**Hand-over after the visit: mobile base with collaborative arm**

The customer is a rental firm that hires automation to small turning shops, a few weeks at a time. It wants a driverless base with a collaborative arm that brings blanks to a lathe, loads them and drives on. We would build 100 a year. The hire rate bears a build cost of about 20,000 euros.

**Work**
- 5 kg at the tool flange, gripper included, at 800 mm from the shoulder. Flange to ISO 9409-1-50-4-M6.
- Chuck centres lie 900 to 1,100 mm above the floor.
- At least 12 upright blanks on board, 50 mm across and 85 mm long.

**Getting about**
- With the arm folded: at most 1,000 mm long, 550 mm wide and 1,600 mm high. At most 180 kg, for the van's tail lift.
- 0.8 m/s on level floors with sills up to 4 mm. Chips and coolant mist are everywhere.
- It must stop by itself for people ahead or beside its front.

**Power**
- 48 V, 1,600 W, four hours between charges.
- The firm's docks press two sprung contacts upward, 76 mm apart and about 160 mm above the floor, at 48 V and 20 A. Hirers also run packs flat, so charging by hand lead must work then.

**Hard use**
- Somebody will sit on it: allow 1,000 N on the deck.
- Panels at wheel height get kicked, and must change with hand tools.
- An arm joint must be exchangeable at the hirer's site.
- A person must be able to move a dead arm off a workpiece.

We are a sheet-metal and machining shop. A single tool above 5,000 euros can't be paid back, and two fitters do all the assembly.

## Design

**What 5 kg at arm's length asks for**

1. **Shoulder torque.** At 800 mm the load takes 5 × 9.81 × 0.8 = 39 N m. I estimate the arm's own weight as 9.5 kg at 0.21 m, 3.5 at 0.57 and 3.5 at 0.75, which adds 65. The shoulder needs 104 N m.

**Staying on its feet without jacks**

2. **Two sprung drive wheels amidships, four castors.** It turns on the spot with two drives; four driven wheels would double the dearest parts of the base. Rigidly mounted wheels lose their grip in a hollow, so each sits on a swing arm with 9 mm of travel up and down.
   - The spring gives 3.3 N/mm × 42 mm = 139 N. The levers make that 139 × 273/148 = 256 N at the tyre, and the drive's weight brings it to about 320.
   - The castors keep 1,640 − 640 = 1,000 N, so the far pair lifts at 1,000 × 0.195 = 195 N m of roll, or at 177 with the near wheels swung 18 mm inward. Stiffer springs would grip better and tip sooner.
   - The arm is planned within 160 N m of roll. Full reach takes about 117, and I count on 135, so jacks aren't worth their cost.
   - Speeding up at 1.2 m/s² takes 200 N, a friction of 0.31.

3. **Arm behind, batteries ahead.** An arm in the middle would split the deck. At the rear it leaves room for a rack of 368 × 380 mm. The arm's 22 kg at 195 mm behind the axle balances 25 kg of batteries at 170 mm ahead. The seat is 800 mm up, which puts the shoulder at 952, within the chucks' range.

**A skin that may be dented**

4. **Frame and hood are separate.** If the skin carried the arm, a knock could shift its seat. So 40 × 40 × 4 mm steel tube carries the arm, and the hood of 1.5 mm sheet lies on it only by its deck and stands at least 2.5 mm clear of the arm's plate. Moulded covers would need tools beyond our limit; rolled and welded sheet needs none.
   - The deck is 5 mm steel on two rails, 196 mm apart in the clear, and overhangs them. Its nose reaches 157 mm ahead of the front posts. With 1,000 N there on a strip 200 mm wide, stress is 157,000/833 = 188 MPa, under S235's yield of 235. A 3 mm deck would see 157,000/300 = 523 MPa.
   - A separate blue plate covers each side at wheel height, on nine M4 screws. Nose and tail are welded into the hood, so a dent there would cost the whole hood. Three more blue plates, rolled to its shape, cover the nose on eight screws and each corner of the tail on four. They end below the light, and leave vents, dock bay and charging socket open.

**Six joints from two modules**

5. **Own joints, two sizes.** A bought arm would put another maker's margin into the 20,000 euros, and its repairs out of our hands. Six tailored joints would mean 100 of each a year; two sizes give 300 of each.
   - Large, J1 to J3: motor 1.6 N m × 100 × 0.72 = 115 N m lasting, against 104 needed. The reducer bears a mean of 140, and the brake holds 1.5 × 100 = 150.
   - Small, J4 to J6: 14 N m lasting, 28 peak.
   - Upper tube, 86 mm across and 2.5 mm thick at its ends: 117 N m at full stretch gives 9 MPa.
   - The T-shaped housings are sand-cast A356. Die casting costs too much in tools.
   - The output screws stay captive inside. A long key reaches them with only the cap off, so a joint comes out whole.

**Holding round blanks among chips**

6. **Linkage gripper on a screw.** Air jaws would need a compressor on board, and sliding jaws have guides that chips can jam. Two parallel linkages open to 2 × (14 + 45 sin 58° − 4.6) = 95 mm. The Tr 8 × 1.5 screw locks itself, so a stop doesn't drop the blank.
   - A thrust of 1,160 N gives 580 × 13/(45 cos 23°) = 182 N a jaw before friction; I count on 160.
   - Wide open I estimate 370 N. At the fingertip's lower screws that is 370 × 46.6/60 = 287 MPa. 6061-T6 yields at 276, so tips, knuckles and outer links are 7075-T6.

7. **Rack.** Two like plates, 35 mm apart, hold sixteen blanks in 51 mm nests. Each blank stands 42 mm above the upper plate for the jaws.

**People, flat batteries and dead arms**

8. **One safety lidar, in a slot round the nose.** It sees 106° to each side of straight ahead. A second one at the tail would cost too much, so the robot reverses at 0.15 m/s. In turns on the spot the tail's corners swing at about twice the wheels' speed, so the controller holds these turns to 0.07 m/s at the wheels. Either can still pin someone against a lathe, so a pressure-sensitive bumper round the tail and along both sides, clear of doors, dock and lidar slot, must stop the drives through the safety controller. Its height has to be worked out: over the wheels only 200 − 184 = 16 mm are free between blue plates and doors, and above the doors it would miss someone kneeling. It can give at most (550 − 498)/2 = 26 mm a side. Whether the robot stops within that is to be tested, and turns must be slowed further if it doesn't.

9. **Stop and release.** The stop button ramps everything down, then cuts drive and brake power after 1 s. Behind the left door, a standby supply with its own battery frees one chosen joint while a button is held.

10. **Supply.** Two 24 V, 40 Ah packs in series hold 1.92 kWh. The dock meets two copper pads, each 56 mm wide. A socket charges through its own diode, which needs no supply, so flat packs wake.

11. **Cables.** Power and bus run inside the arm, through tubes of 14 and 10 mm bore. Only the loop to the gripper is outside. It plugs into the tool flange; its other end is reached by taking the gripper off.

**Making**
- Chassis, frame, hood: laser-cut, bent or rolled sheet and sawn tube, welded and coated.
- Arm plate: milled by itself, then screwed to the posts through wide holes, so welding distortion doesn't reach the arm's seat.
- Housings and elbow: sand-cast with one core, then milled.
- Shafts, flanges, caps, carriers: turned.
- Gripper links, knuckles, tips: milled from bar.
- Bought: reducers, motors, brakes, bearings, wheel drives, castors, electrics.

**Assembly and service**
1. Bolt the frame to the chassis; fit wheel drives, dock, wired panels and arm plate.
2. Lower the finished hood; put the lidar in from below, the packs by the left door, then the blue plates and the rack.
3. Build, zero and run each joint on the bench. Press the motor's encoder ring on with an anvil under the shaft, before the output flange closes that end.
4. Join the modules into an arm, drawing the leads through; close the caps last.
5. Dowel and bolt the arm to its seat, add the gripper, test stop and release.

For service, wheel and gearbox come out by the arch behind the blue plate, with hood and arm in place.

**Check against the brief**
- 100 a year, two fitters: joints are built and tested apart from the base; hours to be tested.
- Build cost, 5,000 euro tool limit: not costed, but due before release. Shared joint modules, one lidar, sheet hood and sand castings serve them.
- 5 kg at 800 mm: not yet shown with the tool down: 104 of 115 N m at rest is close on guessed weights, so the arm must be weighed and its lasting torque measured. At full stretch 117 N m is for short moves only. Missed with the tool level: the wrist lastingly bears only 3 kg in the jaws (3 × 9.81 × 0.291 = 8.6 N m, plus gripper and wrist). An aluminium blank weighs 0.45 kg. Will 3 kg do for the customer? 5 kg, gripper included, needs a larger wrist module, whose added weight must be checked against the 115 − 104 = 11 N m left at the shoulder.
- Reach: met, 425 + 395 + 102 = 922 mm against 800.
- Flange, chuck height: met, with four M6 on a 50 mm circle, and √(820² − 250²) = 781 mm of reach to J4 when it stands 102 above a chuck at 1,100.
- Blanks: met, 16 against 12.
- Size: met, 870 × 498 × 1,379 mm within 1,000 × 550 × 1,600.
- Mass: open until weighed. I estimate 167 of 180 kg, without the parts still missing.
- Speed: met forwards, 1.0 m/s against 0.8; 0.15 in reverse.
- Sills: to be tested. Two castors on a 4 mm edge ask for about 320 N, a tyre friction of 0.5. Coolant can take that away, so larger castors must be worked out.
- 48 V, 1,600 W: met as a lasting load, 800 W for the wheels and 240 for the converter, if the arm rests on the way. Its 720 more would make 1,760, and the model still turns the wrist while rolling; the controller must bar that. Peaks of the drives go above 1,600 W for moments.
- Four hours: to be tested; it allows 480 W on average.
- Dock and hand lead: met, pads 76 mm apart and 162 mm up.
- Stopping for people: to be tested ahead and beside the front. Missed at the tail, which has only range sensors until the bumper is worked out.
- People beside the arm: not shown. Its controller has no safe limit of speed or force; these must be added, and contact forces measured to ISO/TS 15066.
- 1,000 N on the deck: met by estimate where it is bare, with 49,000/833 = 59 MPa between the rails, 105,000/833 = 126 at the edge, 105 mm outside a rail, and 188 at the nose. Beside the pedestal no rail runs below, and the hood's welded walls must carry the load; that is to be tested, and so are the nose's corners, which only one post backs. On the rack, 1,000 N beside a row of nests gives the 4 mm upper plate 81,700/437 = 187 MPa, and 5052-H32 yields at about 193. It needs thicker metal or more posts.
- Panels at wheel height: met, with screwed blue plates at the sides, the nose and the tail's corners.
- Joint exchange, dead arm: to be tested on the first unit. On flat packs the standby battery lasts half an hour; a switch must save it for the release.
- Chips and mist: joints are sealed, but the gripper's greased screw lies open and needs cleaning between hires. Missed at the doors, which have open gaps of 2.5 mm. These need soft rubber lips, as firm seals would push the doors off their 25 N catches. On the hinge side the door's edge sweeps the whole gap, √(15² + 9²) − 15 = 2.5 mm, so a lip that yields there has to be found and tried. The hood is also open round the arm's seat and the lidar, and needs seals there. Mist and heat round the electrics are to be tested.
- Also to be measured: how warm the joints' drive boards get in their sealed housings.

**A blind tail and open door gaps**

The model that follows has no bumper, no door lips and no larger wrist module. It also lacks safe limits for the arm, a stronger rack, larger castors, seals round the arm's seat and the lidar, and the standby battery's switch. It can't be released until all but the wrist module are in, nor without the costing and the customer's answer on the 3 kg. All additions together must stay within the 13 kg and the 52 mm of width left.

design.py (build123d, millimetres) builds the pieces and their assembly, and ends with product, the parts list, where each made piece names the folder of its shop programs. Its other words: bodies: what moves as one, the first standing still; joins: how the copies of a body hold; joints: a tree, each at 0 in the pose drawn; stops: copies that meet at the end of a range; loops: pins that close a linkage; couples: gears, screws, belts and cables; rolls: how it runs on the floor; springs: their two ends; cables: drawn only; order: each copy with the way it comes from, and how far; show: about six seconds of the product at work; along: threaded on before the wire is fixed; yearly: how many are made in a year; spec: the ratings, loads, sizes and flows of such a product; drives: what moves each axis; tools: tool points with their payload. Part 1 of 5:

FILE: design.py
"""Mobile base with a six-axis collaborative arm, a two-finger gripper and a rack of blanks. +x is forward."""

from functools import cache
from math import asin, atan2, copysign, cos, degrees, hypot, radians, sin, sqrt, tan
from types import SimpleNamespace

from build123d import *


# ---- Fits and screws
PRESS = 0.03  # interference of pressed parts
SLIP = 0.04  # play of pilots, dowels and pivots, off the shaft
BOND = 0.1  # play of bonded spigots
WELD_PLAY = 0.4  # a side, between welded parts
LEAD_IN = 0.5
PITCH = {2: 0.4, 2.5: 0.45, 3: 0.5, 4: 0.7, 5: 0.8, 6: 1, 8: 1.25, 10: 1.5, 12: 1.75}
CLEAR = {2: 2.4, 2.5: 2.9, 3: 3.4, 4: 4.5, 5: 5.5, 6: 6.6, 8: 9}
HEAD = {2: 3.8, 2.5: 4.5, 3: 5.5, 4: 7, 5: 8.5, 6: 10, 8: 13}
SPOTFACE = {2: 4.2, 2.5: 5, 3: 6, 4: 8, 6: 11, 8: 16}
KEY = {2: 1.5, 2.5: 2, 3: 2.5, 4: 3, 5: 4, 6: 5, 8: 6}
CORD, GROOVE_WIDE, GROOVE_DEEP, ROTARY_DEEP = 1.5, 2, 1.2, 1.3  # O-rings, and their grooves from the face that they seal on: fixed, turning

# ---- Hood
SKIN = 1.5
HALF_WIDTH = 245
NOSE_X, NOSE_R, NOSE_CORNER = 417, 600, 80
TAIL_X, TAIL_R, TAIL_CORNER = -382, 700, 50
LAND = 2  # a flat between two rolled radii
SEAM_X = 304  # the shell's ground weld to front and nose
SKIRT_Z, DECK_Z, DECK_T = 28, 585, 5
SLOT_X, SLOT_LOW, SLOT_HIGH, SLOT_WALL_X, SLOT_WALL_R = 197, 202, 256, 322, 120
LIGHT_Z, LIGHT_H, LIGHT_BREAK_Y, LIGHT_WEB = 179, 7, 145, 5
VENT_ZS, VENT_H, VENT_HALF = (62, 91), 9, 57
BAY_HALF, BAY_TOP = 115, 195
SENSOR_Y, SENSOR_Z, SLIT_Z, SLIT_HALF = 90, 530, 557, 45
SOCKET_Y, SOCKET_Z = -185, 80
PANEL_HOLE = 22.3  # IEC 60947-5-1, 22 mm devices
CLINCH_HOLE = 5.4  # M4 self-clinching nuts
WELDMENT_HOLE = 5.5  # M4 screws that meet a weldment
STOP_AT, START_AT = (-321, -209), (-272, -209)
PEDESTAL_HALF, PEDESTAL_X, PEDESTAL_CORNER, PEDESTAL_BACK, PEDESTAL_Z = 155, -103, 60, -297, 798
SEAT_Z, HOOD_PLAY = 800, 3  # the arm's seat, and the room all round between hood and frame
DOOR_X, DOOR_Z, DOOR_GAP = (-244, 176), (200, 550), 2.5
DOOR_DEEP, DOOR_PIN, DOOR_EYE, DOOR_OPEN = 16, 5, 5.4, 125.5
HINGE_BLOCK, HINGE_WASHER = (24, 16, 8), 1
CATCH_X, CATCH_LONG, CATCH_WIDE = 150, 20, 30
PLATE_T, PLATE_HALF, PLATE_END_Z, ARCH_R, ARCH_Z, ARCH_HALF = 2, 290, 120, 92, 92, 72
WHEEL_WAY = (186, 155, 90)  # wide, top, corner: the opening behind each side plate
SERVICE_X, SERVICE_Z, SERVICE_WINDOW = 148, 79.5, (80, 66, 8)  # behind each side plate, to the pivot pin and to the spring
PLATE_SCREWS = [(0, 171), *[(way * x, z) for way in (-1, 1) for x, z in ((280, 40), (147, 40), (280, 110), (137, 129))]]
TAB_X, TAB_SCREW_Z, TAB = 297, 46, (14, 18, 8)
END_PLATE_X, END_PLATE_Z, END_SCREW_ZS, SOCKET_WAY = 305, 170, (46, 150), 35  # the plates over nose and tail
NOSE_SCREW_YS, TAIL_SCREW_YS = (-175, -85, 85, 175), (135, 195)

# ---- Rack
RACK_X, RACK_HALF, RACK_CORNER, RACK_T, RACK_GAP = (32, 400), 190, 50, 4, 35
ROW_X, ROW_PITCH, COLUMN_PITCH = 72, 95, 86
BLANK_D, BLANK_H, BLANK_CENTRE = 50, 85, (8, 5)
NEST_D, NEST_CHAMFER = BLANK_D + 1, 1.2
NESTS = [(ROW_X + row * ROW_PITCH, (column - 1.5) * COLUMN_PITCH) for row in range(4) for column in range(4)]
BLANKS = NESTS[4:8] + NESTS[12:]
RACK_POSTS = [(x, way * y) for x, y in ((112, 174), (310, 174), (388, 86)) for way in (-1, 1)]
RACK_POST_D = 8
CUP_AT, CUP_D, CUP_H, CUP_WALL = (196, 199), 90, 141, 6

# ---- Chassis and frame
FLOOR_Z, FLOOR_T, FLOOR_INSET, WELL_Y, WELL_HALF = 30, 8, 9, 147, 96
FLOOR_TOP = FLOOR_Z + FLOOR_T
CASTER_X, CASTER_Y, CASTER_D, CASTER_WIDE, CASTER_TRAIL, CASTER_TOP, CASTER_HOLES = 225, 195, 50, 26, 18, 70, 46
BRIDGE_T, BRIDGE_SPAN, BRIDGE_WIDE = 5, 104, 80
TUBE, TUBE_WALL, TUBE_CORNER, VENT_HOLE, STRIP_HOLE = 40, 4, 6, 4, 10
POST_Y, PEDESTAL_POST_XS, FRONT_POST_X = 118, (-250, -155), 240
STRIP_X, STRIP_WIDE, STRIP_BOLT_XS = (-280, 270), 52, (-202, -70, 90, 195)
FRAME_Z = FLOOR_TOP + FLOOR_T
ARM_X, ARM_PLATE_T, PAD_D, PAD_H, ARM_PLATE_X, ARM_PLATE_HALF = -195, 19, 144, 6, (-276, -114), 144
POST_CAP_T, PLATE_SCREW_SUNK = 8, 5
BATTERY, BATTERY_X, TRAY_T, TRAY_WIDE = (125, 176, 280), 170, 3, 160  # one of the two packs
CLAMP_WIDE, CLAMP_HALF, CLAMP_T, CLAMP_DROP, CLAMP_ROD = 40, 130, 3, 24, 280
BATTERY_HANDLE, BATTERY_PLUG, BATTERY_PLUG_Y = (16, 110, 36), (36, 16, 20), -72
WHEEL_BOX, WHEEL_BOX_Y, WHEEL_BOX_FOOT, GEARBOX_WAY = (200, 158, 54), 213, 22, 124
BAY_X, BAY_DEEP, BAY_T = -322, 46, 3
DECK_SCREWS = [(ROW_X + row * ROW_PITCH, way * POST_Y) for row in (0, 1) for way in (-1, 1)]  # reached through the rack's nests
DOCK, DOCK_Y, DOCK_Z, CONTACT = (40, 150, 30), -37, 166, (30, 56, 4)
CONTACT_SLEEVE, CONTACT_WASHER, CONTACT_SPRING, CONTACT_LUG = (4.3, 8), (4.3, 9, 0.8), 1.3, (10, 5.5, 14)  # the lug: its barrel's offset, diameter and height
LIDAR_X, LIDAR_Z, LIDAR_SIDE, LIDAR_BASE, LIDAR_H, LIDAR_WINDOW = 356, 174, 60, 36, 86, 70
LIDAR_HATCH, LIDAR_HATCH_Y, LIDAR_BRACKET_T = (68, 76, 3), -4, 3  # the lidar goes in, and comes out, through the floor
PANEL_T, PANEL_X, PANEL_Z = 2, (-268, 258), (200, 540)
GROMMETS, RADIO_AT, ARM_SOCKET_AT = [(-200, 343), (168, 366), (-80, 338)], (75, 90), (-38, 340)
SIDE_PANEL_X, SIDE_PANEL_Z = (58, 268), (380, 540)  # behind the left door; its x runs toward the tail
SIDE_GROMMET, RELEASE_SWITCHES = (202, 408), [(202, 505), (202, 460)]
SIDE_UNITS = {"Standby supply": (54, 100, 60, [(122, 460)]), "Charge diode": (24, 80, 45, [(78, 460)])}
PANEL_UNITS = {  # width, height, depth, and where they sit
    "Arm controller": (245, 160, 50, [(-112, 442)]),
    "Navigation computer": (140, 110, 50, [(100, 467)]),
    "Radio": (50, 36, 25, []),  # in the charge bay, outside the steel hood
    "Charge relay": (50, 36, 45, [(45, 365)]),
    "Brake fuse": (16, 36, 30, [(79, 365)]),
    "Isolator": (48, 48, 50, [(112, 360)]),
    "Wheel driver": (70, 100, 35, [(-203, 265), (-129, 265)]),
    "Converter": (50, 100, 45, [(-65, 265)]),
    "Safety controller": (70, 100, 55, [(-1, 265)]),
    "Contactor": (40, 70, 50, [(60, 265), (104, 265)]),
    "Main fuse": (24, 80, 35, [(141, 265)]),
    "Terminal block": (20, 100, 25, [(167, 265)]),
}
UNITS = PANEL_UNITS | SIDE_UNITS

# ---- Wheel drives
WHEEL_D, WHEEL_WIDE, WHEEL_Y, TYRE_T = 180, 40, 212, 12
SWING_Y, SWING_T, SWING_RANGE = 170, 20, 3.5  # 9 up and down at the wheel
PIVOT_X, PIVOT_Z, SPRING_X, TIP_Z = -148, 55, 125, 68  # the pivot lies low and far back, so that driving and braking change the tyre's load little
PIVOT_D, BUSH_D, BUSH_FLANGE, LUG_T = 12, 14, 1, 8
GEARBOX_D, GEARBOX_CIRCLE, HUB_CIRCLE, SERVO_SIDE, SERVO_LONG, SERVO_CIRCLE = 80, 98, 50, 60, 125, 70
GEARBOX_BACK, GEARBOX_FRONT, HUB_Z = -22, 44, 50  # from the swing arm's middle
SPRING_WIRE, SPRING_D, SPRING_COILS, SPRING_FREE, SPRING_FITTED = 2.8, 28, 12, 110, 68  # 3.3 N/mm: 320 N on each wheel, 220 at full droop, the rest on the castors
TIP_H, ROD_D, ROD_HOLE, STOP_D, SLEEVE_D, SPRING_BORE = 20, 11.5, 16, 21, 20, 8.5
SPRING_CAP_T, SPRING_THREAD, TOMMY_HOLE = 8, 17, 4

# ---- Arm
SHOULDER_H, UPPER_ARM, FOREARM, TOOL_LONG = 152, 425, 395, 100
POSE = SimpleNamespace(base=8, lean=29.5, bend=121.5, pitch=2, roll=0, tool=-18)
FOOT_D, FOOT_CIRCLE, FOOT_RIM, FOOT_WAIST, FOOT_SEAT, FOOT_DOWEL = 149, 132, 9, 50, 14, 6
UPPER_TUBE_D, FORE_TUBE_D, ARM_WALL = 86, 80, 3
UPPER_SOCKET, FORE_SOCKET = 81, 75  # the tubes' bored ends
TUBE_FLANGE_D, TUBE_FLANGE_T, SPIGOT, RING_LIP_D, RING_LIP_H = 110.5, 8, 26, 107.5, 2.5  # under the grey rings
RING_D, RING_H, RING_BAND, RING_TIP_D, RING_STRETCH = 116, 25, 10, 96, 2.2
ELBOW_X, ELBOW_NECK, ELBOW_RADII = 70, 3, (56.5, 55.5, 51, 45, 41, 40)
FORE_END_T, FORE_SCREW_AT = 6, 14
TUBE_PIN, TUBE_PIN_AT, UPPER_PIN_LONG, FORE_PIN_LONG = 4, 9, 6, 8  # a cross pin clocks each bonded spigot
MOUNT = SimpleNamespace(spigot=63, proud=6.5, recess=31.5, deep=6.2, circle=50, screw=6, thread=8, dowel=6)  # ISO 9409-1-50-4-M6
TOOL_PORT_Z, TOOL_SOCKET_AT, TOOL_BUTTON_AT, TOOL_SEAM_Z = -24, 190, 290, -11
TOOL_CONVERTER, CONVERTER_SEAT = (25.4, 25.4, 10), (38, 37)
RATIO, BOARD_T, SPRING_GAP, TUBE_LEDGE = 100, 1.6, 0.7, 1.5
DISC_T, DISC_HUB, DISC_PLAY, BRAKE_SCREW_SUNK, ENCODER_T = 2.5, 8, 0.1, 2, 2
READER_H, READ_GAP = 2.5, 0.5  # height of the encoders' read heads, and their gap over the tracks
MOTOR_READER, OUTPUT_READER = (6, 5, READER_H), (4, 3.4, READER_H)
PLATE_LEG, CABLE_PLATE_T, PLATE_ARM, TAIL_FLOAT = 3.5, 5, 6, 0.4
MOTOR_PLUG_AT, MOTOR_LEAD_AT = 120, 90
HEAVY_PIN, HEAVY_PINS = 1.8, [("tube power", 2, 5), ("branch power", 2, 5), ("motor", 3, 3.5)]  # XT30 and MR30 plugs: pins and their pitch
BUS_WIRE, THIN_WIRE, BUS_PLUG, BRAKE_PLUG, WRIST_PLUG = 3, 1.2, (9, 5.8, 10), (6, 5.8, 10), (6, 6.4, 16)  # plugs as mated
WRIST_OUTLET_R, WRIST_OUTLET_AT, BRANCH_NOTCH = 38.5, 226, 11
CARRIER_SEAT, SEAT_LEAD_IN, SEAT_FACE = 6, 0.8, 2  # depth of the carrier's pilot bore, and the milled land round it
KEEPER, KEEPER_LONG, KEEPER_SUNK = 3, 10, 0.2  # two screws keep flange and reducer together off the arm
ZERO_MARK = (3, 0.8)  # dimples that are lined up at a joint's zero


def polar(r, angle):
    return r * cos(radians(angle)), r * sin(radians(angle))


def module(**sizes):
    """A joint module along z, from the axis of its side branch (+x): the output below, the cap above."""
    j = SimpleNamespace(**sizes)
    j.neck, j.skirt_end, j.thread = j.d - 1, j.face + 0.8, j.bolt_length - j.grip + 1.5 * PITCH[j.bolt]
    j.flange_top, j.ledge, j.seat_top, j.web_top = j.face + j.flange_t, j.spline_top - 3, j.floor + CARRIER_SEAT, j.floor + CARRIER_SEAT + 1.5
    j.web_seat, j.spring_z = j.floor - j.web_screw - 0.5, j.floor - j.bearing[2] - SPRING_GAP
    j.wave_z, j.stator_top = j.spline_top - 1 - j.wave_t, j.floor + 1 + j.stator[2]
    j.collar_top, j.wall_z = j.wave_z - 2, j.stator_top + 1.5
    j.nose_end, j.back = j.collar_top - j.seal[2] - 1.5, j.wall_z + j.bearing[2] + 1.5
    j.hub_d, j.shoulder_d, j.board_z = j.bearing[0] - 1, j.bearing[1] - 3.5, j.back + j.pillar
    j.flat, j.hub_flats, j.ring_top, j.board_top = j.hub_d / 2 - 0.6, j.hub_d + 3, j.board_z - READER_H - READ_GAP, j.board_z + BOARD_T
    j.shaft_end, j.plate_z = j.ring_top - ENCODER_T - 0.5, j.board_top + PLATE_LEG
    j.tail_z, j.plate_top, j.dowel_at = j.plate_z - TAIL_FLOAT, j.plate_z + CABLE_PLATE_T, j.first_bolt + 180 / j.bolts
    j.lead_r, j.lane = j.board_d / 2 - 3.7, j.wire + 0.3  # where the leads pass the board's edge, and their spacing
    j.plugs = {  # all on top of the board: size, radius, angle
        "tube power": (j.power_plug, j.plug_r, 215), "branch power": (j.power_plug, j.plug_r, 33),
        "tube bus": (BUS_PLUG, j.plug_r - 3.5, 0), "branch bus": (BUS_PLUG, j.plug_r, 265),
        "brake": (BRAKE_PLUG, j.plug_r, -33), "motor": (j.motor_plug, j.motor_r, MOTOR_PLUG_AT),
        "wrist outlet": (WRIST_PLUG, WRIST_OUTLET_R, WRIST_OUTLET_AT),  # on the large boards only
    }
    return j


LARGE = module(
    name="Large", d=114, branch=65, face=-73, rim=58, crown=65, cap_circle=108, cap_screw=2.5, cap_edge=6,
    wall=4.5, skirt=108, rim_bore=103, port_t=13, pilot=60, passage=50, dowel=4, dowel_long=10,
    bolt=5, bolts=8, bolt_circle=98, first_bolt=22.5, grip=22, bolt_length=30, flange_t=6, key_way=6, head_room=(9.5, 3),
    size=25, reducer_d=107, spline_d=85, cup_d=62, spline_top=-37, wave_t=12, web_screw=4, web_screws=16, web_circle=77, web_length=16,
    floor=-27.5, carrier_d=86, stator=(70, 44, 30), rotor_bore=28, watts=500, shrink=0.09, swell=0.06, tie=3, tie_circle=78, tie_length=50,
    bearing_name="6805", bearing=(25, 37, 7, 28.8), shaft_bore=19, seal=(22, 28, 4), tube=(18, 14), tail_name="6703", tail=(17, 23, 4, 19),
    brake=(66, 15), disc_d=52, brake_screw=3, brake_circle=58, brake_length=20, brake_torque=1.5, brake_watts=7,
    rings=(50, 36), pillar=22, board_d=90, wire=2.2, lead_way=14,
    plug_r=30, motor_r=35, power_plug=(10.2, 5.2, 17), motor_plug=(12, 5.5, 17),
)
SMALL = module(
    name="Small", d=78, branch=48, face=-54, rim=45, crown=53, cap_circle=72.5, cap_screw=2, cap_edge=3,
    wall=4, skirt=72, rim_bore=68, port_t=10, pilot=44, passage=36, dowel=3, dowel_long=8,
    bolt=3, bolts=6, bolt_circle=64, first_bolt=0, grip=14, bolt_length=20, flange_t=4.5, key_way=3.2, head_room=(6.5, 1),
    size=14, reducer_d=70, spline_d=50, cup_d=36, spline_top=-28, wave_t=9, web_screw=3, web_screws=8, web_circle=44, web_length=10,
    floor=-20.5, carrier_d=59, stator=(50, 30, 18), rotor_bore=19, watts=120, shrink=0.07, swell=0.05, tie=2.5, tie_circle=54.5, tie_length=35,
    bearing_name="6803", bearing=(17, 26, 5, 19.9), shaft_bore=13, seal=(15, 21, 3), tube=(12.4, 10), tail_name="6701", tail=(12, 18, 4, 14),
    brake=(48, 13), disc_d=37, brake_screw=2, brake_circle=42, brake_length=16, brake_torque=0.3, brake_watts=5,
    rings=(36, 28), pillar=20, board_d=62, wire=1.6, lead_way=10,
    plug_r=21, motor_r=24, power_plug=WRIST_PLUG, motor_plug=(8.5, 6.4, 16),
)

# ---- Gripper, from the tool flange's face: it opens along x
HAND_D, ADAPTER_T, ADAPTER_RIM, HAND_LONG, HAND_FLOOR = 70, 10, 5.5, 46, 11
HAND_SCREWS = [(a * 12, b * 28) for a in (-1, 1) for b in (-1, 1)]
HAND_STATOR, HAND_ROTOR_BORE, HAND_SHRINK, HAND_MAGNET = (50, 30, 16), 19, 0.07, (6, 2.5)
MAGNET_SUNK, MAGNET_RECESS = 2, (12, 1.5)  # a recess keeps the screw's steel away from the sensor magnet's poles
ADAPTER_SOCKET = MOUNT.spigot + 0.06  # an easy fit on the tool flange's spigot, so that the dowel also finds its hole
HAND_RELIEF = 0.2  # over the body's rim, so that the adapter bears only on the face with the screws
THRUST_BEARING, THRUST_LIP = (10, 26, 12, 14.5), 1.5
HAND_BOARD_D, HAND_BOARD_Z, HAND_EAR, HAND_EAR_CIRCLE, HAND_LEAD_R = 49, -15, 6.5, 58, 16
HAND_GLAND_AT, HAND_GLAND_Z, HAND_LEAD_AT = 135, -15.5, 45
HAND_PLUG, HAND_MOTOR_PLUG, HAND_PLUG_R = (12.4, 5.8, 9.8), (9.9, 5.8, 9.8), 8  # as mated
ADAPTER_BORE, SCREW_BEARING, SCREW_BEARING_SEAT = 36, (4, 9, 4, 5.6), (9.01, 4.5)
CHEEK_T, CHEEK_GAP, CHEEK_SCREW_X, BLOCK, BLOCK_Z = 6, 20, 14, (13, 12), -78
OUTER_PIVOT, INNER_PIVOT, LINK, LINK_ANGLE, LINK_SWING = (34, -59), (14, -76), 45, 23, 35
LINK_WIDE, PIN, EYE, KNEE = 19.6, 4, 4, (18, -4)
SCREW_D, SCREW_PITCH, SCREW_ROOT, SCREW_RELIEF = 8, 1.5, 6, 2.5  # ISO 2904 Tr 8 x 1.5
RELEASE_KEY, RELEASE_DEEP, RELEASE_WAY = 2, 3, 3.5  # a hexagon socket in the screw's end opens the jaws by hand
LEVER, DRIVE_PIN, CROSSHEAD_T, NUT_BOSS, SLIDE_BLOCK = 13, 4, 7, (14, 6), (7, 9.8, 6)
TAIL_WIDE, TAIL_LONG, TAIL_ROOT, TAIL_TIP, TAIL_POCKET, TAIL_POCKET_X = 10, 18.5, 6.5, 4.5, (18, 12, 3), 24
LINK_POCKETS, POCKET_WIDE, POCKET_DEEP = [(-9, 3.5), (-22.5, 16), (-36, 3.5)], 9, 2  # in each outer link's back: middle, length
CHEEK_RELIEF, RELIEF_DEEP = (20, -52, -75), 1  # a three-cornered recess: width, point, base
JAW, TONGUE, TIP_WIDE, TIP_T, TIP_LONG, TIP_HOLLOW = -4.6, (6, 32), 16, 6, 45, 6
TIP_LAND, TIP_VEE = 14, 150  # the end of each jaw has a lengthwise vee that holds round stock upright
TIP_SCREWS, TIP_FOOT, CUTTER_R = [(y, z) for y in (-4, 4) for z in (-17.5, -27)], -13.5, 4.5
LINK_END = (LINK * sin(radians(LINK_ANGLE)), -LINK * cos(radians(LINK_ANGLE)))
PIN_STEP = (OUTER_PIVOT[0] - INNER_PIVOT[0], OUTER_PIVOT[1] - INNER_PIVOT[1])

UP, DOWN = (Align.CENTER, Align.CENTER, Align.MIN), (Align.CENTER, Align.CENTER, Align.MAX)
FLIP = Rot(180, 0, 0)


# ---- Features that many pieces share
def circle_of(count, diameter, first=0):
    return [polar(diameter / 2, first + k * 360 / count) for k in range(count)]


def radial(angle, r, z):
    """A place on a round wall, z out of it."""
    return Rot(0, 0, angle) * Pos(r, 0, z) * Rot(0, 90, 0)


def section(corners):
    """Half section of a turned piece: (diameter, z) corners; a third number chamfers the corner, or rounds it if negative."""
    with BuildSketch(Plane.XZ) as half:
        Polygon(*[(c[0] / 2, c[1]) for c in corners], align=None)
        for d, z, edge in (c for c in corners if len(c) == 3):
            corner = half.vertices().sort_by_distance((d / 2, z))[0]
            chamfer(corner, edge) if edge > 0 else fillet(corner, -edge)
    return half.sketch


def outline(corners, plane=Plane.XY):
    """A flat outline: (x, y) corners; a third number rounds the corner."""
    with BuildSketch(plane) as flat:
        Polygon(*[c[:2] for c in corners], align=None)
        for x, y, radius in (c for c in corners if len(c) == 3):
            fillet(flat.vertices().sort_by_distance((x, y))[0], radius)
    return flat.sketch


def bore(d, depth):
    Cylinder(d / 2, depth, align=DOWN, mode=Mode.SUBTRACT)


def tapped(size, depth):
    """A blind thread, with its core hole two pitches deeper."""
    bore(size, depth)
    bore(size - PITCH[size], depth + 2 * PITCH[size])


def reamed(d, depth):
    """A blind reamed hole, with its pilot a little deeper."""
    bore(d, depth)
    bore(round(d, 1) - 0.2, depth + 0.6)


def countersunk(size, depth, sunk=0):
    """The seat of an ISO 10642 screw."""
    bore(CLEAR[size], depth)
    Cone(size / 2, 1.12 * size + sunk, 0.62 * size + sunk, align=DOWN, mode=Mode.SUBTRACT)


def notch(angle, r, wide, plane=Plane.XY):
    """A round-ended slot that runs outward from the radius r."""
    with BuildSketch(plane) as slot:
        with PolarLocations(r + 3 * wide, 1, angle):
            SlotOverall(6 * wide, wide)
    return slot.sketch


def bolt_ring(j):
    return circle_of(j.bolts, j.bolt_circle, j.first_bolt)


def dowel_spot(j):
    return polar(j.bolt_circle / 2, j.dowel_at)


def port(j, at):
    """The tapped ring and the dowel hole of a face that a joint is bolted to."""
    with Locations(at):
        with Locations(*bolt_ring(j)):
            tapped(j.bolt, j.thread)
        with Locations(dowel_spot(j)):
            reamed(j.dowel - PRESS, j.dowel_long / 2 + 0.5)


def sheet(start, heading, runs, t):
    """A bent sheet seen along its bends. Runs of its right face: lengths, and (angle, radius) turns, positive to the left."""
    return SimpleNamespace(start=start, heading=heading, runs=runs, t=t)


def run_length(run):
    return abs(radians(run[0])) * run[1] if isinstance(run, tuple) else run


def girth(path):
    return sum(map(run_length, path.runs))


def along(path, s, inset=0):
    """The point and the heading s along a sheet's right face, inset toward its left."""
    (x, y), heading = path.start, path.heading
    for run in path.runs:
        step = min(max(s, 0), run_length(run))
        turn = run[0] * step / run_length(run) if isinstance(run, tuple) else 0
        dx, dy = polar(2 * run[1] * sin(radians(abs(turn) / 2)) if turn else step, heading + turn / 2)
        x, y, heading, s = x + dx, y + dy, heading + turn, s - step
    dx, dy = polar(inset, heading + 90)
    return (x + dx, y + dy), heading


def trace(path, inset, first=0, last=None):
    """Draws the line that runs inset from a sheet's right face."""
    s, last = 0, girth(path) if last is None else last
    for run in path.runs:
        a, b, s = max(s, first), min(s + run_length(run), last), s + run_length(run)
        if b - a > 1e-6:
            points = [along(path, at, inset)[0] for at in (a, (a + b) / 2, b)]
            ThreePointArc(*points) if isinstance(run, tuple) else Line(points[0], points[2])


def band(path, insets=None, first=0, last=None, z=0):
    """The section of a bent sheet, or of a stretch beside it."""
    insets, last = insets or (0, path.t), girth(path) if last is None else last
    with BuildSketch(Plane.XY.offset(z)) as strip:
        with BuildLine():
            for inset in insets:
                trace(path, inset, first, last)
            for s in (first, last):
                Line(*[along(path, s, inset)[0] for inset in insets])
        make_face()
    return strip.sketch


def on_wall(path, s, z):
    """A place on an upright sheet's right face, z out of it."""
    (x, y), heading = along(path, s)
    return Plane((x, y, z), x_dir=(*polar(1, heading), 0), z_dir=(*polar(1, heading - 90), 0)).location


def wall_slot(path, first, last, z, high):
    """A round-ended slot that follows a rolled wall."""
    extrude(band(path, (-1, path.t + 1), first + high / 2, last - high / 2, z - high / 2), high, dir=(0, 0, 1), mode=Mode.SUBTRACT)
    with Locations(on_wall(path, first + high / 2, z), on_wall(path, last - high / 2, z)):
        Hole(high / 2, 2 * path.t)


def rounded_end(radius, corner):
    """The runs across one end of the hood, and how far they bulge."""
    half = asin((HALF_WIDTH - corner) / hypot(radius - corner, LAND)) - atan2(LAND, radius - corner)
    turn = (90 - degrees(half), corner)
    return [turn, LAND, (2 * degrees(half), radius), LAND, turn], corner * cos(half) + LAND * sin(half) + radius * (1 - cos(half))


def across(path, radius, y):
    """How far along a sheet its middle arc lies y past the centre line."""
    return girth(path) / 2 + radius * asin(y / radius)


TAIL_RUNS, TAIL_BULGE = rounded_end(TAIL_R, TAIL_CORNER)
NOSE_RUNS, NOSE_BULGE = rounded_end(NOSE_R, NOSE_CORNER)
SIDE_RUN, NOSE_RUN = SEAM_X - TAIL_X - TAIL_BULGE, NOSE_X - NOSE_BULGE - SEAM_X
SHELL = sheet((SEAM_X, HALF_WIDTH), 180, [SIDE_RUN, *TAIL_RUNS, SIDE_RUN], SKIN)
FRONT = sheet((SEAM_X, -HALF_WIDTH), 0, [NOSE_RUN, *NOSE_RUNS, NOSE_RUN], SKIN)
RETURN, RETURN_LAND = 20, SLOT_WALL_X - SLOT_WALL_R - SLOT_X - SKIN
SLOT_RUNS = [RETURN, (-90, SKIN), RETURN_LAND, (90, SLOT_WALL_R)]
SLOT_WALL = sheet((SLOT_X, SKIN - HALF_WIDTH), 90, [*SLOT_RUNS, 2 * (HALF_WIDTH - 2 * SKIN - RETURN - SLOT_WALL_R), *SLOT_RUNS[::-1]], SKIN)
PEDESTAL_RUNS = [PEDESTAL_X - PEDESTAL_CORNER - TAIL_X, (90, PEDESTAL_CORNER)]
PEDESTAL = sheet((TAIL_X, -PEDESTAL_HALF), 0, [*PEDESTAL_RUNS, 2 * (PEDESTAL_HALF - PEDESTAL_CORNER), *PEDESTAL_RUNS[::-1]], SKIN)
SLOPE_TILT = degrees(atan2(PEDESTAL_BACK - TAIL_X, PEDESTAL_Z - DECK_Z))
SLOPE_R, SLOPE_HALF = TAIL_R / cos(radians(SLOPE_TILT)), PEDESTAL_HALF - SKIN
SLOPE_TURN = degrees(asin(SLOPE_HALF / SLOPE_R))
SLOPE_SAG = SLOPE_R * (1 - cos(radians(SLOPE_TURN)))
SLOPE = sheet((SLOPE_SAG, SLOPE_HALF), 270 - SLOPE_TURN, [(2 * SLOPE_TURN, SLOPE_R)], SKIN)
PEDESTAL_H, TAIL_SAG = PEDESTAL_Z - SKIN - DECK_Z, SLOPE_SAG / cos(radians(SLOPE_TILT))
CATCH_BRACKET = sheet((CATCH_X - 10, CATCH_LONG), 0, [36, (-90, SKIN), CATCH_LONG - 3 * SKIN, (90, 2 * SKIN), 12], SKIN)
BRIDGE_LEG = CASTER_TOP - FLOOR_TOP - BRIDGE_T
BRIDGE = sheet((BRIDGE_SPAN / 2 + BRIDGE_T, 0), 90, [BRIDGE_LEG, (90, 2 * BRIDGE_T), BRIDGE_SPAN - 2 * BRIDGE_T, (90, 2 * BRIDGE_T), BRIDGE_LEG], BRIDGE_T)
BAY = sheet((BAY_X - BAY_DEEP, -BAY_HALF - 5), 0, [BAY_DEEP - BAY_T, (90, 2 * BAY_T), 2 * (BAY_HALF + 5 - 2 * BAY_T), (90, 2 * BAY_T), BAY_DEEP - BAY_T], BAY_T)
TRAY = sheet((-BATTERY[0] - 2 * TRAY_T, 30), 270, [30 - 2 * TRAY_T, (90, 2 * TRAY_T), 2 * BATTERY[0], (90, 2 * TRAY_T), 30 - 2 * TRAY_T], TRAY_T)
CLAMP_RUNS = [CLAMP_HALF - BATTERY[1] / 2 - 3 * CLAMP_T, (90, 2 * CLAMP_T), CLAMP_DROP - 3 * CLAMP_T, (-90, CLAMP_T)]
CLAMP = sheet((-CLAMP_HALF, -CLAMP_DROP), 0, [*CLAMP_RUNS, BATTERY[1], *CLAMP_RUNS[::-1]], CLAMP_T)
ARCH_RUNS = [WHEEL_BOX_FOOT - SKIN, (90, 2 * SKIN), WHEEL_BOX[1] - 4 * SKIN, (-90, SKIN)]
WHEEL_ARCH = sheet((-WHEEL_BOX[0] / 2 - WHEEL_BOX_FOOT, 0), 0, [*ARCH_RUNS, WHEEL_BOX[0] - 4 * SKIN, *ARCH_RUNS[::-1]], SKIN)
BRACKET_Z = FLOOR_Z - LIDAR_BRACKET_T
LIDAR_BRACKET = sheet((-70, 0), 0, [29, (90, 2 * LIDAR_BRACKET_T), LIDAR_Z - BRACKET_Z - 4 * LIDAR_BRACKET_T, (-90, LIDAR_BRACKET_T), 62], LIDAR_BRACKET_T)


# ---- Hood: one weldment, ground and coated white
def plan(inset):
    with BuildSketch() as area:
        with BuildLine():
            trace(SHELL, inset)
            trace(FRONT, inset)
        make_face()
    return area.sketch


def on_side(x, z, way=-1):
    """A place on the hood's right (-1) or left (1) side, z out of it."""
    return Plane((x, way * HALF_WIDTH, z), x_dir=(-way, 0, 0), z_dir=(0, way, 0)).location


def on_tail(y, z):
    return on_wall(SHELL, across(SHELL, TAIL_R, -y), z)


PLATE_PLACES = [on_side(x, z, way) for way in (-1, 1) for x, z in PLATE_SCREWS]
TAB_PLACES = [on_side(x, TAB_SCREW_Z, way) for way in (-1, 1) for x in (-TAB_X, TAB_X)]
TAIL_PLACES = [on_tail(-SENSOR_Y, SENSOR_Z), on_tail(SENSOR_Y, SENSOR_Z), on_tail(SOCKET_Y, SOCKET_Z)]
NOSE_SCREW_PLACES = [on_wall(FRONT, across(FRONT, NOSE_R, y), z) for y in NOSE_SCREW_YS for z in END_SCREW_ZS]
TAIL_SCREW_PLACES = [on_tail(way * y, z) for way in (-1, 1) for y in TAIL_SCREW_YS for z in END_SCREW_ZS]  # right, then left
END_PLACES = [*NOSE_SCREW_PLACES, *TAIL_SCREW_PLACES]


def make_shell():
    with BuildPart() as shell:
        extrude(band(SHELL, z=SKIRT_Z), DECK_Z - SKIRT_Z, dir=(0, 0, 1))
        with Locations((SLOT_X, 0, SLOT_LOW)):
            Box(NOSE_X, 3 * HALF_WIDTH, SLOT_HIGH - SLOT_LOW, align=(Align.MIN, Align.CENTER, Align.MIN), mode=Mode.SUBTRACT)
        with BuildSketch(Plane.XZ):  # the left door is the battery's
            with Locations((sum(DOOR_X) / 2, sum(DOOR_Z) / 2)):
                RectangleRounded(DOOR_X[1] - DOOR_X[0], DOOR_Z[1] - DOOR_Z[0], 2)
            RectangleRounded(WHEEL_WAY[0], 2 * WHEEL_WAY[1], WHEEL_WAY[2])
            with Locations((-SERVICE_X, SERVICE_Z), (SERVICE_X, SERVICE_Z)):
                RectangleRounded(*SERVICE_WINDOW)
        extrude(amount=HALF_WIDTH + 1, both=True, mode=Mode.SUBTRACT)
        bay = [across(SHELL, TAIL_R, y) for y in (-BAY_HALF, BAY_HALF)]
        extrude(band(SHELL, (-1, SKIN + 1), *bay), BAY_TOP, dir=(0, 0, 1), mode=Mode.SUBTRACT)
        for y in (-SENSOR_Y, SENSOR_Y):
            wall_slot(SHELL, across(SHELL, TAIL_R, y - SLIT_HALF), across(SHELL, TAIL_R, y + SLIT_HALF), SLIT_Z, 2)
        with Locations(*TAIL_PLACES):
            Hole(PANEL_HOLE / 2, 2 * SKIN)
        with Locations(*TAIL_SCREW_PLACES):
            Hole(CLINCH_HOLE / 2, 2 * SKIN)
        with Locations(*PLATE_PLACES):
            bore(CLINCH_HOLE, SKIN)
        with Locations(*TAB_PLACES):
            bore(WELDMENT_HOLE, SKIN)
    return shell.part


def make_front():
    with BuildPart() as front:
        extrude(band(FRONT, z=SLOT_HIGH), DECK_Z - SLOT_HIGH, dir=(0, 0, 1))
    return front.part


LIGHT_BREAKS = [NOSE_RUN + LIGHT_WEB / 2, *[across(FRONT, NOSE_R, y) for y in (-LIGHT_BREAK_Y, 0, LIGHT_BREAK_Y)], girth(FRONT) - NOSE_RUN - LIGHT_WEB / 2]
NOSE_SLOTS = [*[(first + LIGHT_WEB / 2, last - LIGHT_WEB / 2, LIGHT_Z, LIGHT_H) for first, last in zip(LIGHT_BREAKS, LIGHT_BREAKS[1:])],
              *[(across(FRONT, NOSE_R, -VENT_HALF), across(FRONT, NOSE_R, VENT_HALF), z, VENT_H) for z in VENT_ZS]]


def make_nose():
    with BuildPart() as nose:
        extrude(band(FRONT, z=SKIRT_Z), SLOT_LOW - SKIRT_Z, dir=(0, 0, 1))
        for sizes in NOSE_SLOTS:
            wall_slot(FRONT, *sizes)
        with Locations(*NOSE_SCREW_PLACES):
            Hole(CLINCH_HOLE / 2, 2 * SKIN)
    return nose.part


def make_slot_plate():
    """Floor and ceiling of the lidar's slot."""
    with BuildPart() as plate:
        with BuildSketch():
            with BuildLine():
                trace(FRONT, SKIN)
                trace(SLOT_WALL, SKIN)
                for way in (-1, 1):
                    Line((SLOT_X - SKIN, way * (HALF_WIDTH - SKIN)), (SEAM_X, way * (HALF_WIDTH - SKIN)))
            make_face()
            with Locations((LIDAR_X + 3, 0)):
                RectangleRounded(LIDAR_WINDOW, LIDAR_WINDOW, 3, mode=Mode.SUBTRACT)
        extrude(amount=SKIN, dir=(0, 0, 1))
    return plate.part


def make_slot_wall():
    with BuildPart() as wall:
        extrude(band(SLOT_WALL), SLOT_HIGH - SLOT_LOW, dir=(0, 0, 1))
    return wall.part


CUP_SCREWS = circle_of(3, CUP_D - CUP_WALL, 30)


def make_deck():
    with BuildPart() as deck:
        with BuildSketch():
            add(plan(SKIN))
            with BuildLine():
                trace(PEDESTAL, SKIN)
                Line((TAIL_X, -SLOPE_HALF), (TAIL_X, SLOPE_HALF))
            make_face(mode=Mode.SUBTRACT)
            with Locations(STOP_AT, START_AT):
                Circle(PANEL_HOLE / 2, mode=Mode.SUBTRACT)
            with Locations(*RACK_POSTS):
                Circle(CLINCH_HOLE / 2, mode=Mode.SUBTRACT)
            with Locations(CUP_AT), Locations(*CUP_SCREWS):
                Circle(CLEAR[3] / 2, mode=Mode.SUBTRACT)
        extrude(amount=DECK_T, dir=(0, 0, -1))
        with Locations(*DECK_SCREWS):
            countersunk(4, DECK_T)
    return deck.part


def make_pedestal_wall():
    back = [(TAIL_X, 0), (TAIL_X + TAIL_SAG, 0), (TAIL_X + TAIL_SAG + PEDESTAL_H * tan(radians(SLOPE_TILT)), PEDESTAL_H), (TAIL_X, PEDESTAL_H)]
    with BuildPart() as wall:
        extrude(band(PEDESTAL), PEDESTAL_H, dir=(0, 0, 1))
        extrude(outline(back, Plane.XZ), HALF_WIDTH, both=True, mode=Mode.SUBTRACT)
    return wall.part


def make_pedestal_slope():
    """Rolled like the tail, and leaning forward; its ends are arcs, so that they lie level."""
    low, high = SKIN * tan(radians(SLOPE_TILT)), PEDESTAL_H / cos(radians(SLOPE_TILT))
    rise = (SLOPE_R - sqrt(SLOPE_R**2 - PEDESTAL_HALF**2)) * tan(radians(SLOPE_TILT))
    with BuildPart() as slope:
        extrude(band(SLOPE), high + 2 * rise, dir=(0, 0, 1))
        with BuildSketch(Plane.YZ):
            with BuildLine():
                for z in (low, high):
                    ThreePointArc((-PEDESTAL_HALF, z + rise), (0, z), (PEDESTAL_HALF, z + rise))
                for y in (-PEDESTAL_HALF, PEDESTAL_HALF):
                    Line((y, low + rise), (y, high + rise))
            make_face()
        extrude(amount=2 * SLOPE_SAG, both=True, mode=Mode.INTERSECT)
    return slope.part


def make_pedestal_top():
    back = PEDESTAL_BACK + TAIL_SAG - TAIL_X
    with BuildPart() as top:
        with BuildSketch():
            with BuildLine():
                trace(PEDESTAL, 0, back, girth(PEDESTAL) - back)
                ThreePointArc((TAIL_X + back, -PEDESTAL_HALF), (PEDESTAL_BACK, 0), (TAIL_X + back, PEDESTAL_HALF))
            make_face()
            with Locations((ARM_X, 0)):
                Circle(PAD_D / 2 + HOOD_PLAY, mode=Mode.SUBTRACT)
        extrude(amount=SKIN, dir=(0, 0, -1))
    return top.part


DOOR_W, DOOR_H = DOOR_X[1] - DOOR_X[0] - 2 * DOOR_GAP, DOOR_Z[1] - DOOR_Z[0] - 2 * DOOR_GAP
DOOR_HINGE, DOOR_RELIEF = (15 - DOOR_W / 2, 9), 4  # from the middle of its face


def make_door():
    """A tray: its face on z = 0, four flanges folded up."""
    with BuildPart() as door:
        for plane, wide, long in ((Plane.XZ, DOOR_W, DOOR_H), (Plane.YZ, DOOR_H, DOOR_W)):
            leg = DOOR_DEEP - 2 * SKIN
            fold = sheet((-wide / 2, DOOR_DEEP), 270, [leg, (90, 2 * SKIN), wide - 4 * SKIN, (90, 2 * SKIN), leg], SKIN)
            extrude(plane * band(fold), long / 2 - DOOR_RELIEF, both=True)
        for way in (-1, 1):
            with Locations(Plane((DOOR_HINGE[0], way * DOOR_H / 2, DOOR_HINGE[1]), z_dir=(0, way, 0))):
                bore(DOOR_EYE, SKIN)
    return door.part


def make_side_plate():
    shoulder = ARCH_Z + sqrt(ARCH_R**2 - ARCH_HALF**2)
    with BuildPart() as plate:
        with BuildSketch():
            add(outline([(-PLATE_HALF, SKIRT_Z, 3), (PLATE_HALF, SKIRT_Z, 3), (PLATE_HALF, PLATE_END_Z, 8), (ARCH_HALF, shoulder), (-ARCH_HALF, shoulder), (-PLATE_HALF, PLATE_END_Z, 8)]))
            with BuildLine():
                ThreePointArc((ARCH_HALF, shoulder), (0, ARCH_Z + ARCH_R), (-ARCH_HALF, shoulder))
                Line((-ARCH_HALF, shoulder), (ARCH_HALF, shoulder))
            make_face()
            with Locations(*PLATE_SCREWS):
                Circle(CLEAR[4] / 2, mode=Mode.SUBTRACT)
        extrude(amount=PLATE_T, dir=(0, 0, 1))
    return plate.part


def end_plate(path, way, places, *stretch):
    """Rolled to the hood's nose (1) or tail (-1), over a stretch of its wall."""
    high = END_PLATE_Z - SKIRT_Z
    with BuildPart() as plate:
        extrude(band(path, (-PLATE_T, 0), *stretch, z=SKIRT_Z - 1), high + 2, dir=(0, 0, 1))
        with BuildSketch(Plane.XZ):
            with Locations((way * (END_PLATE_X + 100), SKIRT_Z + high / 2)):
                RectangleRounded(200, high, 3)
        extrude(amount=HALF_WIDTH + 10, both=True, mode=Mode.INTERSECT)
        with Locations(*places):
            Hole(CLEAR[4] / 2, 2 * PLATE_T)
    return plate.part


def make_nose_plate():
    with BuildPart() as plate:
        add(end_plate(FRONT, 1, NOSE_SCREW_PLACES))
        with BuildSketch(Plane.YZ):
            with Locations(*[(0, z) for z in VENT_ZS]):
                SlotOverall(2 * VENT_HALF + 4, VENT_H + 4)
        extrude(amount=2 * NOSE_X, mode=Mode.SUBTRACT)
    return plate.part


def make_right_tail_plate():
    """Between dock bay and side, open at the charging socket."""
    with BuildPart() as plate:
        add(end_plate(SHELL, -1, TAIL_SCREW_PLACES[:4], across(SHELL, TAIL_R, BAY_HALF + 2), girth(SHELL) - SIDE_RUN))
        with Locations(TAIL_PLACES[2]):
            Hole(SOCKET_WAY / 2, 2 * PLATE_T)
    return plate.part


def make_left_tail_plate():
    return end_plate(SHELL, -1, TAIL_SCREW_PLACES[4:], SIDE_RUN, across(SHELL, TAIL_R, -BAY_HALF - 2))


# ---- Rack
def make_rack_plate():
    with BuildPart() as plate:
        with BuildSketch() as flat:
            with Locations((sum(RACK_X) / 2, 0)):
                RectangleRounded(RACK_X[1] - RACK_X[0], 2 * RACK_HALF, RACK_CORNER)
            with Locations(CUP_AT):
                Circle(CUP_D / 2 + 1, mode=Mode.SUBTRACT)
            with Locations(*NESTS):
                Circle(NEST_D / 2, mode=Mode.SUBTRACT)
            with Locations(*RACK_POSTS):
                Circle(CLEAR[4] / 2, mode=Mode.SUBTRACT)
        extrude(amount=RACK_T)
        chamfer(plate.faces().sort_by(Axis.Z)[-1].edges().filter_by(GeomType.CIRCLE).filter_by(lambda edge: abs(edge.radius - NEST_D / 2) < 0.01), NEST_CHAMFER)
    return plate.part


def make_rack_post():
    with BuildPart() as post:
        revolve(section([(CLEAR[4], 0), (RACK_POST_D, 0, 0.3), (RACK_POST_D, RACK_GAP, 0.3), (CLEAR[4], RACK_GAP)]), Axis.Z)
    return post.part


def make_blank():
    with BuildPart() as blank:
        revolve(section([(0, 0), (BLANK_D, 0, 1), (BLANK_D, BLANK_H, 1), (0, BLANK_H)]), Axis.Z)
        with Locations((0, 0, BLANK_H)):
            bore(*BLANK_CENTRE)
    return blank.part


def make_cup():
    with BuildPart() as cup:
        revolve(section([(CUP_D - 2 * CUP_WALL, 0), (CUP_D, 0), (CUP_D, CUP_H, 1), (CUP_D - 2 * CUP_WALL, CUP_H, 1)]), Axis.Z)
        with Locations(FLIP), Locations(*[(x, -y) for x, y in CUP_SCREWS]):
            tapped(3, 8)
    return cup.part


# ---- Arm: links and housings
FOOT_H, FOOT_BOLTS, FOOT_DOWELS = SHOULDER_H + LARGE.face, circle_of(4, FOOT_CIRCLE, 45), circle_of(2, FOOT_CIRCLE)
PILOT_DEEP, PILOT_LONG, RIM_DEEP, RIM_LEAD_IN, CAP_SEAT, CAP_THREAD = 3.5, 3, 11, 0.6, 2.5, 6.5
EARTH_HOLE, EARTH_DEEP, FOOT_SLOT_H = radial(15, FOOT_D / 2, 6), 8, 11


def branch_port(j):
    return Plane((j.branch, 0, 0), x_dir=(0, 1, 0), z_dir=(1, 0, 0)).location


def pilot_bore(j, z=0):
    return [(j.pilot, z, LEAD_IN), (j.pilot, z - PILOT_DEEP), (j.passage, z - PILOT_DEEP)]


def cap_ring(j):
    return circle_of(4, j.cap_circle, 45)


def web_ring(j):
    return circle_of(j.web_screws, j.web_circle, 180 / j.web_screws)


def tie_ring(j):
    return circle_of(4, j.tie_circle, 45)


def pillar_ring(j):
    return circle_of(3, j.tie_circle, 60)


def key_ring(j):
    """With the joint turned so that they line up, a key reaches the captive output screws through these holes, from under the cap."""
    return circle_of(j.bolts, j.bolt_circle, j.first_bolt + 90)


def keeper_ring(j):
    return circle_of(2, j.bolt_circle - 2, 90)


def zero_marks(j):
    return [radial(0, j.d / 2, j.skirt_end + 4), Plane((j.branch - 7, j.neck / 2, 0), z_dir=(0, 1, 0)).location]


def make_foot():
    """A hole and an open slot take the two dowels."""
    j, roof = LARGE, FOOT_H - LARGE.port_t
    with BuildPart() as foot:
        outside = [(FOOT_D, 0, 1), (FOOT_D, FOOT_RIM), (j.d, FOOT_WAIST, -40), (j.d, FOOT_H, LEAD_IN)]
        inside = [(j.passage, roof), (j.d - 12, roof, -3), (j.d - 12, FOOT_WAIST - 10), (j.d, FOOT_SEAT), (j.d, 0, LEAD_IN)]
        revolve(section([*outside, *pilot_bore(j, FOOT_H), *inside]), Axis.Z)
        port(j, Pos(0, 0, FOOT_H))
        with Locations(*FOOT_BOLTS), Locations((0, 0, FOOT_H)):
            bore(SPOTFACE[8], FOOT_H - FOOT_SEAT)
            bore(CLEAR[8], FOOT_H)
        with Locations(FLIP), Locations(FOOT_DOWELS[1]):
            reamed(FOOT_DOWEL + 0.03, 6.5)
        extrude(notch(0, (FOOT_CIRCLE - FOOT_DOWEL) / 2 - 1, FOOT_DOWEL + 0.03), FOOT_SLOT_H, mode=Mode.SUBTRACT)
        with Locations(EARTH_HOLE):
            tapped(4, EARTH_DEEP)
    return foot.part

def housing_body(j, stock=0):
    with BuildPart() as body:
        with Locations((0, 0, j.skirt_end - stock)):
            Cylinder(j.d / 2, j.rim - j.skirt_end + 2 * stock, align=UP, rotation=(0, 0, 180))
        with Locations(Plane.YZ):
            Cylinder(j.neck / 2, j.branch + stock, align=UP, rotation=(0, 0, 90))
        fillet(body.edges().filter_by(GeomType.BSPLINE), 3)
    return body.part


def housing_room(j):
    """The cored room round the motor and behind the branch's flange."""
    with BuildPart() as room:
        with BuildSketch(Plane.YZ) as way:
            Circle(j.neck / 2 - j.wall - 0.5)
            with Locations((0, j.web_top + 3)):
                Rectangle(j.d, j.rim - RIM_DEEP - j.web_top - 5, align=(Align.CENTER, Align.MIN), mode=Mode.INTERSECT)
            fillet(way.vertices().filter_by(lambda v: abs(v.Y) > 1), 4)
        extrude(amount=j.branch - j.port_t)
        fillet(room.faces().sort_by(Axis.X)[-1].edges(), 2.5)
        revolve(section([(0, j.web_top), (j.d - 2 * j.wall, j.web_top, -3), (j.d - 2 * j.wall, j.rim - RIM_DEEP, -2), (0, j.rim - RIM_DEEP)]), Axis.Z)
        with BuildSketch(Plane.YZ.offset(j.branch + 5)) as passage:
            Circle(j.passage / 2)
            split(bisect_by=Plane.ZX.offset(j.web_top + 3))
            fillet(passage.vertices().filter_by(lambda v: abs(v.Y - j.web_top - 3) < 0.01), 4)
        extrude(amount=-j.port_t - 8)
    return room.part


def housing(j):
    reducer_side = [(j.skirt + 2, j.skirt_end), (j.skirt, j.skirt_end + 1), (j.skirt, j.ledge), (j.spline_d, j.ledge, LEAD_IN), (j.spline_d, j.spline_top)]
    bearing_seat = [(j.shoulder_d, j.spline_top), (j.shoulder_d, j.spring_z), (j.bearing[1], j.spring_z), (j.bearing[1], j.floor, LEAD_IN)]
    carrier_seat = [(j.carrier_d, j.floor), (j.carrier_d, j.seat_top, SEAT_LEAD_IN), (j.carrier_d + 2 * SEAT_FACE, j.seat_top), (j.carrier_d + 2 * SEAT_FACE, j.web_top + 4)]
    cap_seat = [(j.rim_bore, j.web_top + 4), (j.rim_bore, j.rim - RIM_LEAD_IN), (j.rim_bore + 2 * RIM_LEAD_IN, j.rim)]
    with BuildPart() as case:
        add(housing_body(j))
        add(housing_room(j), mode=Mode.SUBTRACT)
        revolve(section([(0, j.skirt_end), *reducer_side, *bearing_seat, *carrier_seat, *cap_seat, (0, j.rim)]), Axis.Z, mode=Mode.SUBTRACT)
        pilot = [(0, 0), (j.pilot + 1, 0), (j.pilot, -LEAD_IN), (j.pilot, -PILOT_DEEP), (0, -PILOT_DEEP)]
        revolve(branch_port(j) * section(pilot), Axis.X, mode=Mode.SUBTRACT)
        port(j, branch_port(j))
        with Locations((0, 0, j.floor)):
            with Locations(*web_ring(j)):
                bore(SPOTFACE[j.web_screw], j.floor - j.web_seat)
                bore(CLEAR[j.web_screw], j.floor - j.ledge)
            with Locations(*tie_ring(j)):
                bore(j.tie, j.floor - j.ledge)
        with Locations(*key_ring(j)), Locations(Pos(0, 0, j.ledge) * FLIP):
            bore(*j.head_room)
            bore(j.key_way, j.web_top + 3 - j.ledge)
        with Locations((0, 0, j.rim)), Locations(*cap_ring(j)):
            tapped(j.cap_screw, CAP_THREAD)
        with Locations(*zero_marks(j)):
            bore(*ZERO_MARK)
    return case.part


def make_large_housing():
    return housing(LARGE)


def make_small_housing():
    return housing(SMALL)


def cap(j):
    spigot, groove, lip = j.rim_bore - BOND, j.rim_bore - 2 * GROOVE_DEEP, j.rim - 5
    seal = [(spigot, lip, LEAD_IN), (spigot, lip + 1.5), (groove, lip + 1.5), (groove, lip + 1.5 + GROOVE_WIDE), (spigot, lip + 1.5 + GROOVE_WIDE), (spigot, j.rim)]
    with BuildPart() as lid:
        crown = [(j.d, j.rim, 0.4), (j.d, j.crown - 0.75 * j.cap_edge), (j.d - 2 * j.cap_edge, j.crown), (0, j.crown)]
        revolve(section([(0, j.crown - 2.5), (groove - 3.6, j.crown - 2.5, -1.5), (groove - 3.6, lip), *seal, *crown]), Axis.Z)
        with Locations((0, 0, j.crown)), Locations(*cap_ring(j)):
            bore(SPOTFACE[j.cap_screw], j.crown - j.rim - CAP_SEAT)
            bore(CLEAR[j.cap_screw], j.crown - j.rim)
    return lid.part


def make_large_cap():
    return cap(LARGE)


def make_small_cap():
    return cap(SMALL)


UPPER_TUBE_LONG = UPPER_ARM - 2 * (LARGE.branch + TUBE_FLANGE_T)
FORE_TUBE_LONG = FOREARM - ELBOW_X - SMALL.branch - FORE_END_T
FORE_DROP, FORE_SPIGOT_D = LARGE.branch, FORE_SOCKET - BOND
FORE_SCREWS = [radial(30 + 60 * k, FORE_TUBE_D / 2, FORE_END_T + FORE_SCREW_AT) for k in range(6)]
UPPER_PINS = [radial(0, UPPER_TUBE_D / 2, TUBE_PIN_AT), radial(180, UPPER_TUBE_D / 2, UPPER_TUBE_LONG - TUBE_PIN_AT)]
FLANGE_PIN = radial(0, UPPER_SOCKET / 2, TUBE_FLANGE_T + TUBE_PIN_AT)
FORE_PIN = radial(270, FORE_TUBE_D / 2, FORE_END_T + FORE_TUBE_LONG - TUBE_PIN_AT)


def tube_section(d, socket, first, last):
    low, high = first + SPIGOT + 1, last - SPIGOT - 1
    return section([(socket, first, 0.3), (d, first), (d, last), (socket, last, 0.3), (socket, high), (d - 2 * ARM_WALL, high), (d - 2 * ARM_WALL, low), (socket, low)])


def make_upper_tube():
    with BuildPart() as tube:
        revolve(tube_section(UPPER_TUBE_D, UPPER_SOCKET, 0, UPPER_TUBE_LONG), Axis.Z)
        with Locations(*UPPER_PINS):
            bore(TUBE_PIN + 0.03, ARM_WALL + 0.5)
    return tube.part


def make_tube_flange():
    j, spigot, top = LARGE, UPPER_SOCKET - BOND, TUBE_FLANGE_T + SPIGOT
    with BuildPart() as flange:
        pilot = [(j.passage, -PILOT_LONG, 1), (j.pilot - SLIP, -PILOT_LONG, LEAD_IN), (j.pilot - SLIP, 0)]
        revolve(section([*pilot, (RING_LIP_D, 0), (RING_LIP_D, RING_LIP_H), (TUBE_FLANGE_D, RING_LIP_H), (TUBE_FLANGE_D, TUBE_FLANGE_T, 1), (spigot, TUBE_FLANGE_T), (spigot, top, 1), (spigot - 8, top), (spigot - 8, TUBE_FLANGE_T, -2), (j.passage, TUBE_FLANGE_T, 1)]), Axis.Z)
        with Locations(*bolt_ring(j)):
            Hole(CLEAR[j.bolt] / 2)
        with Locations(dowel_spot(j)):
            Hole(j.dowel / 2 + 0.015)
        with Locations(FLANGE_PIN):
            bore(TUBE_PIN - PRESS, UPPER_PIN_LONG)
    return flange.part
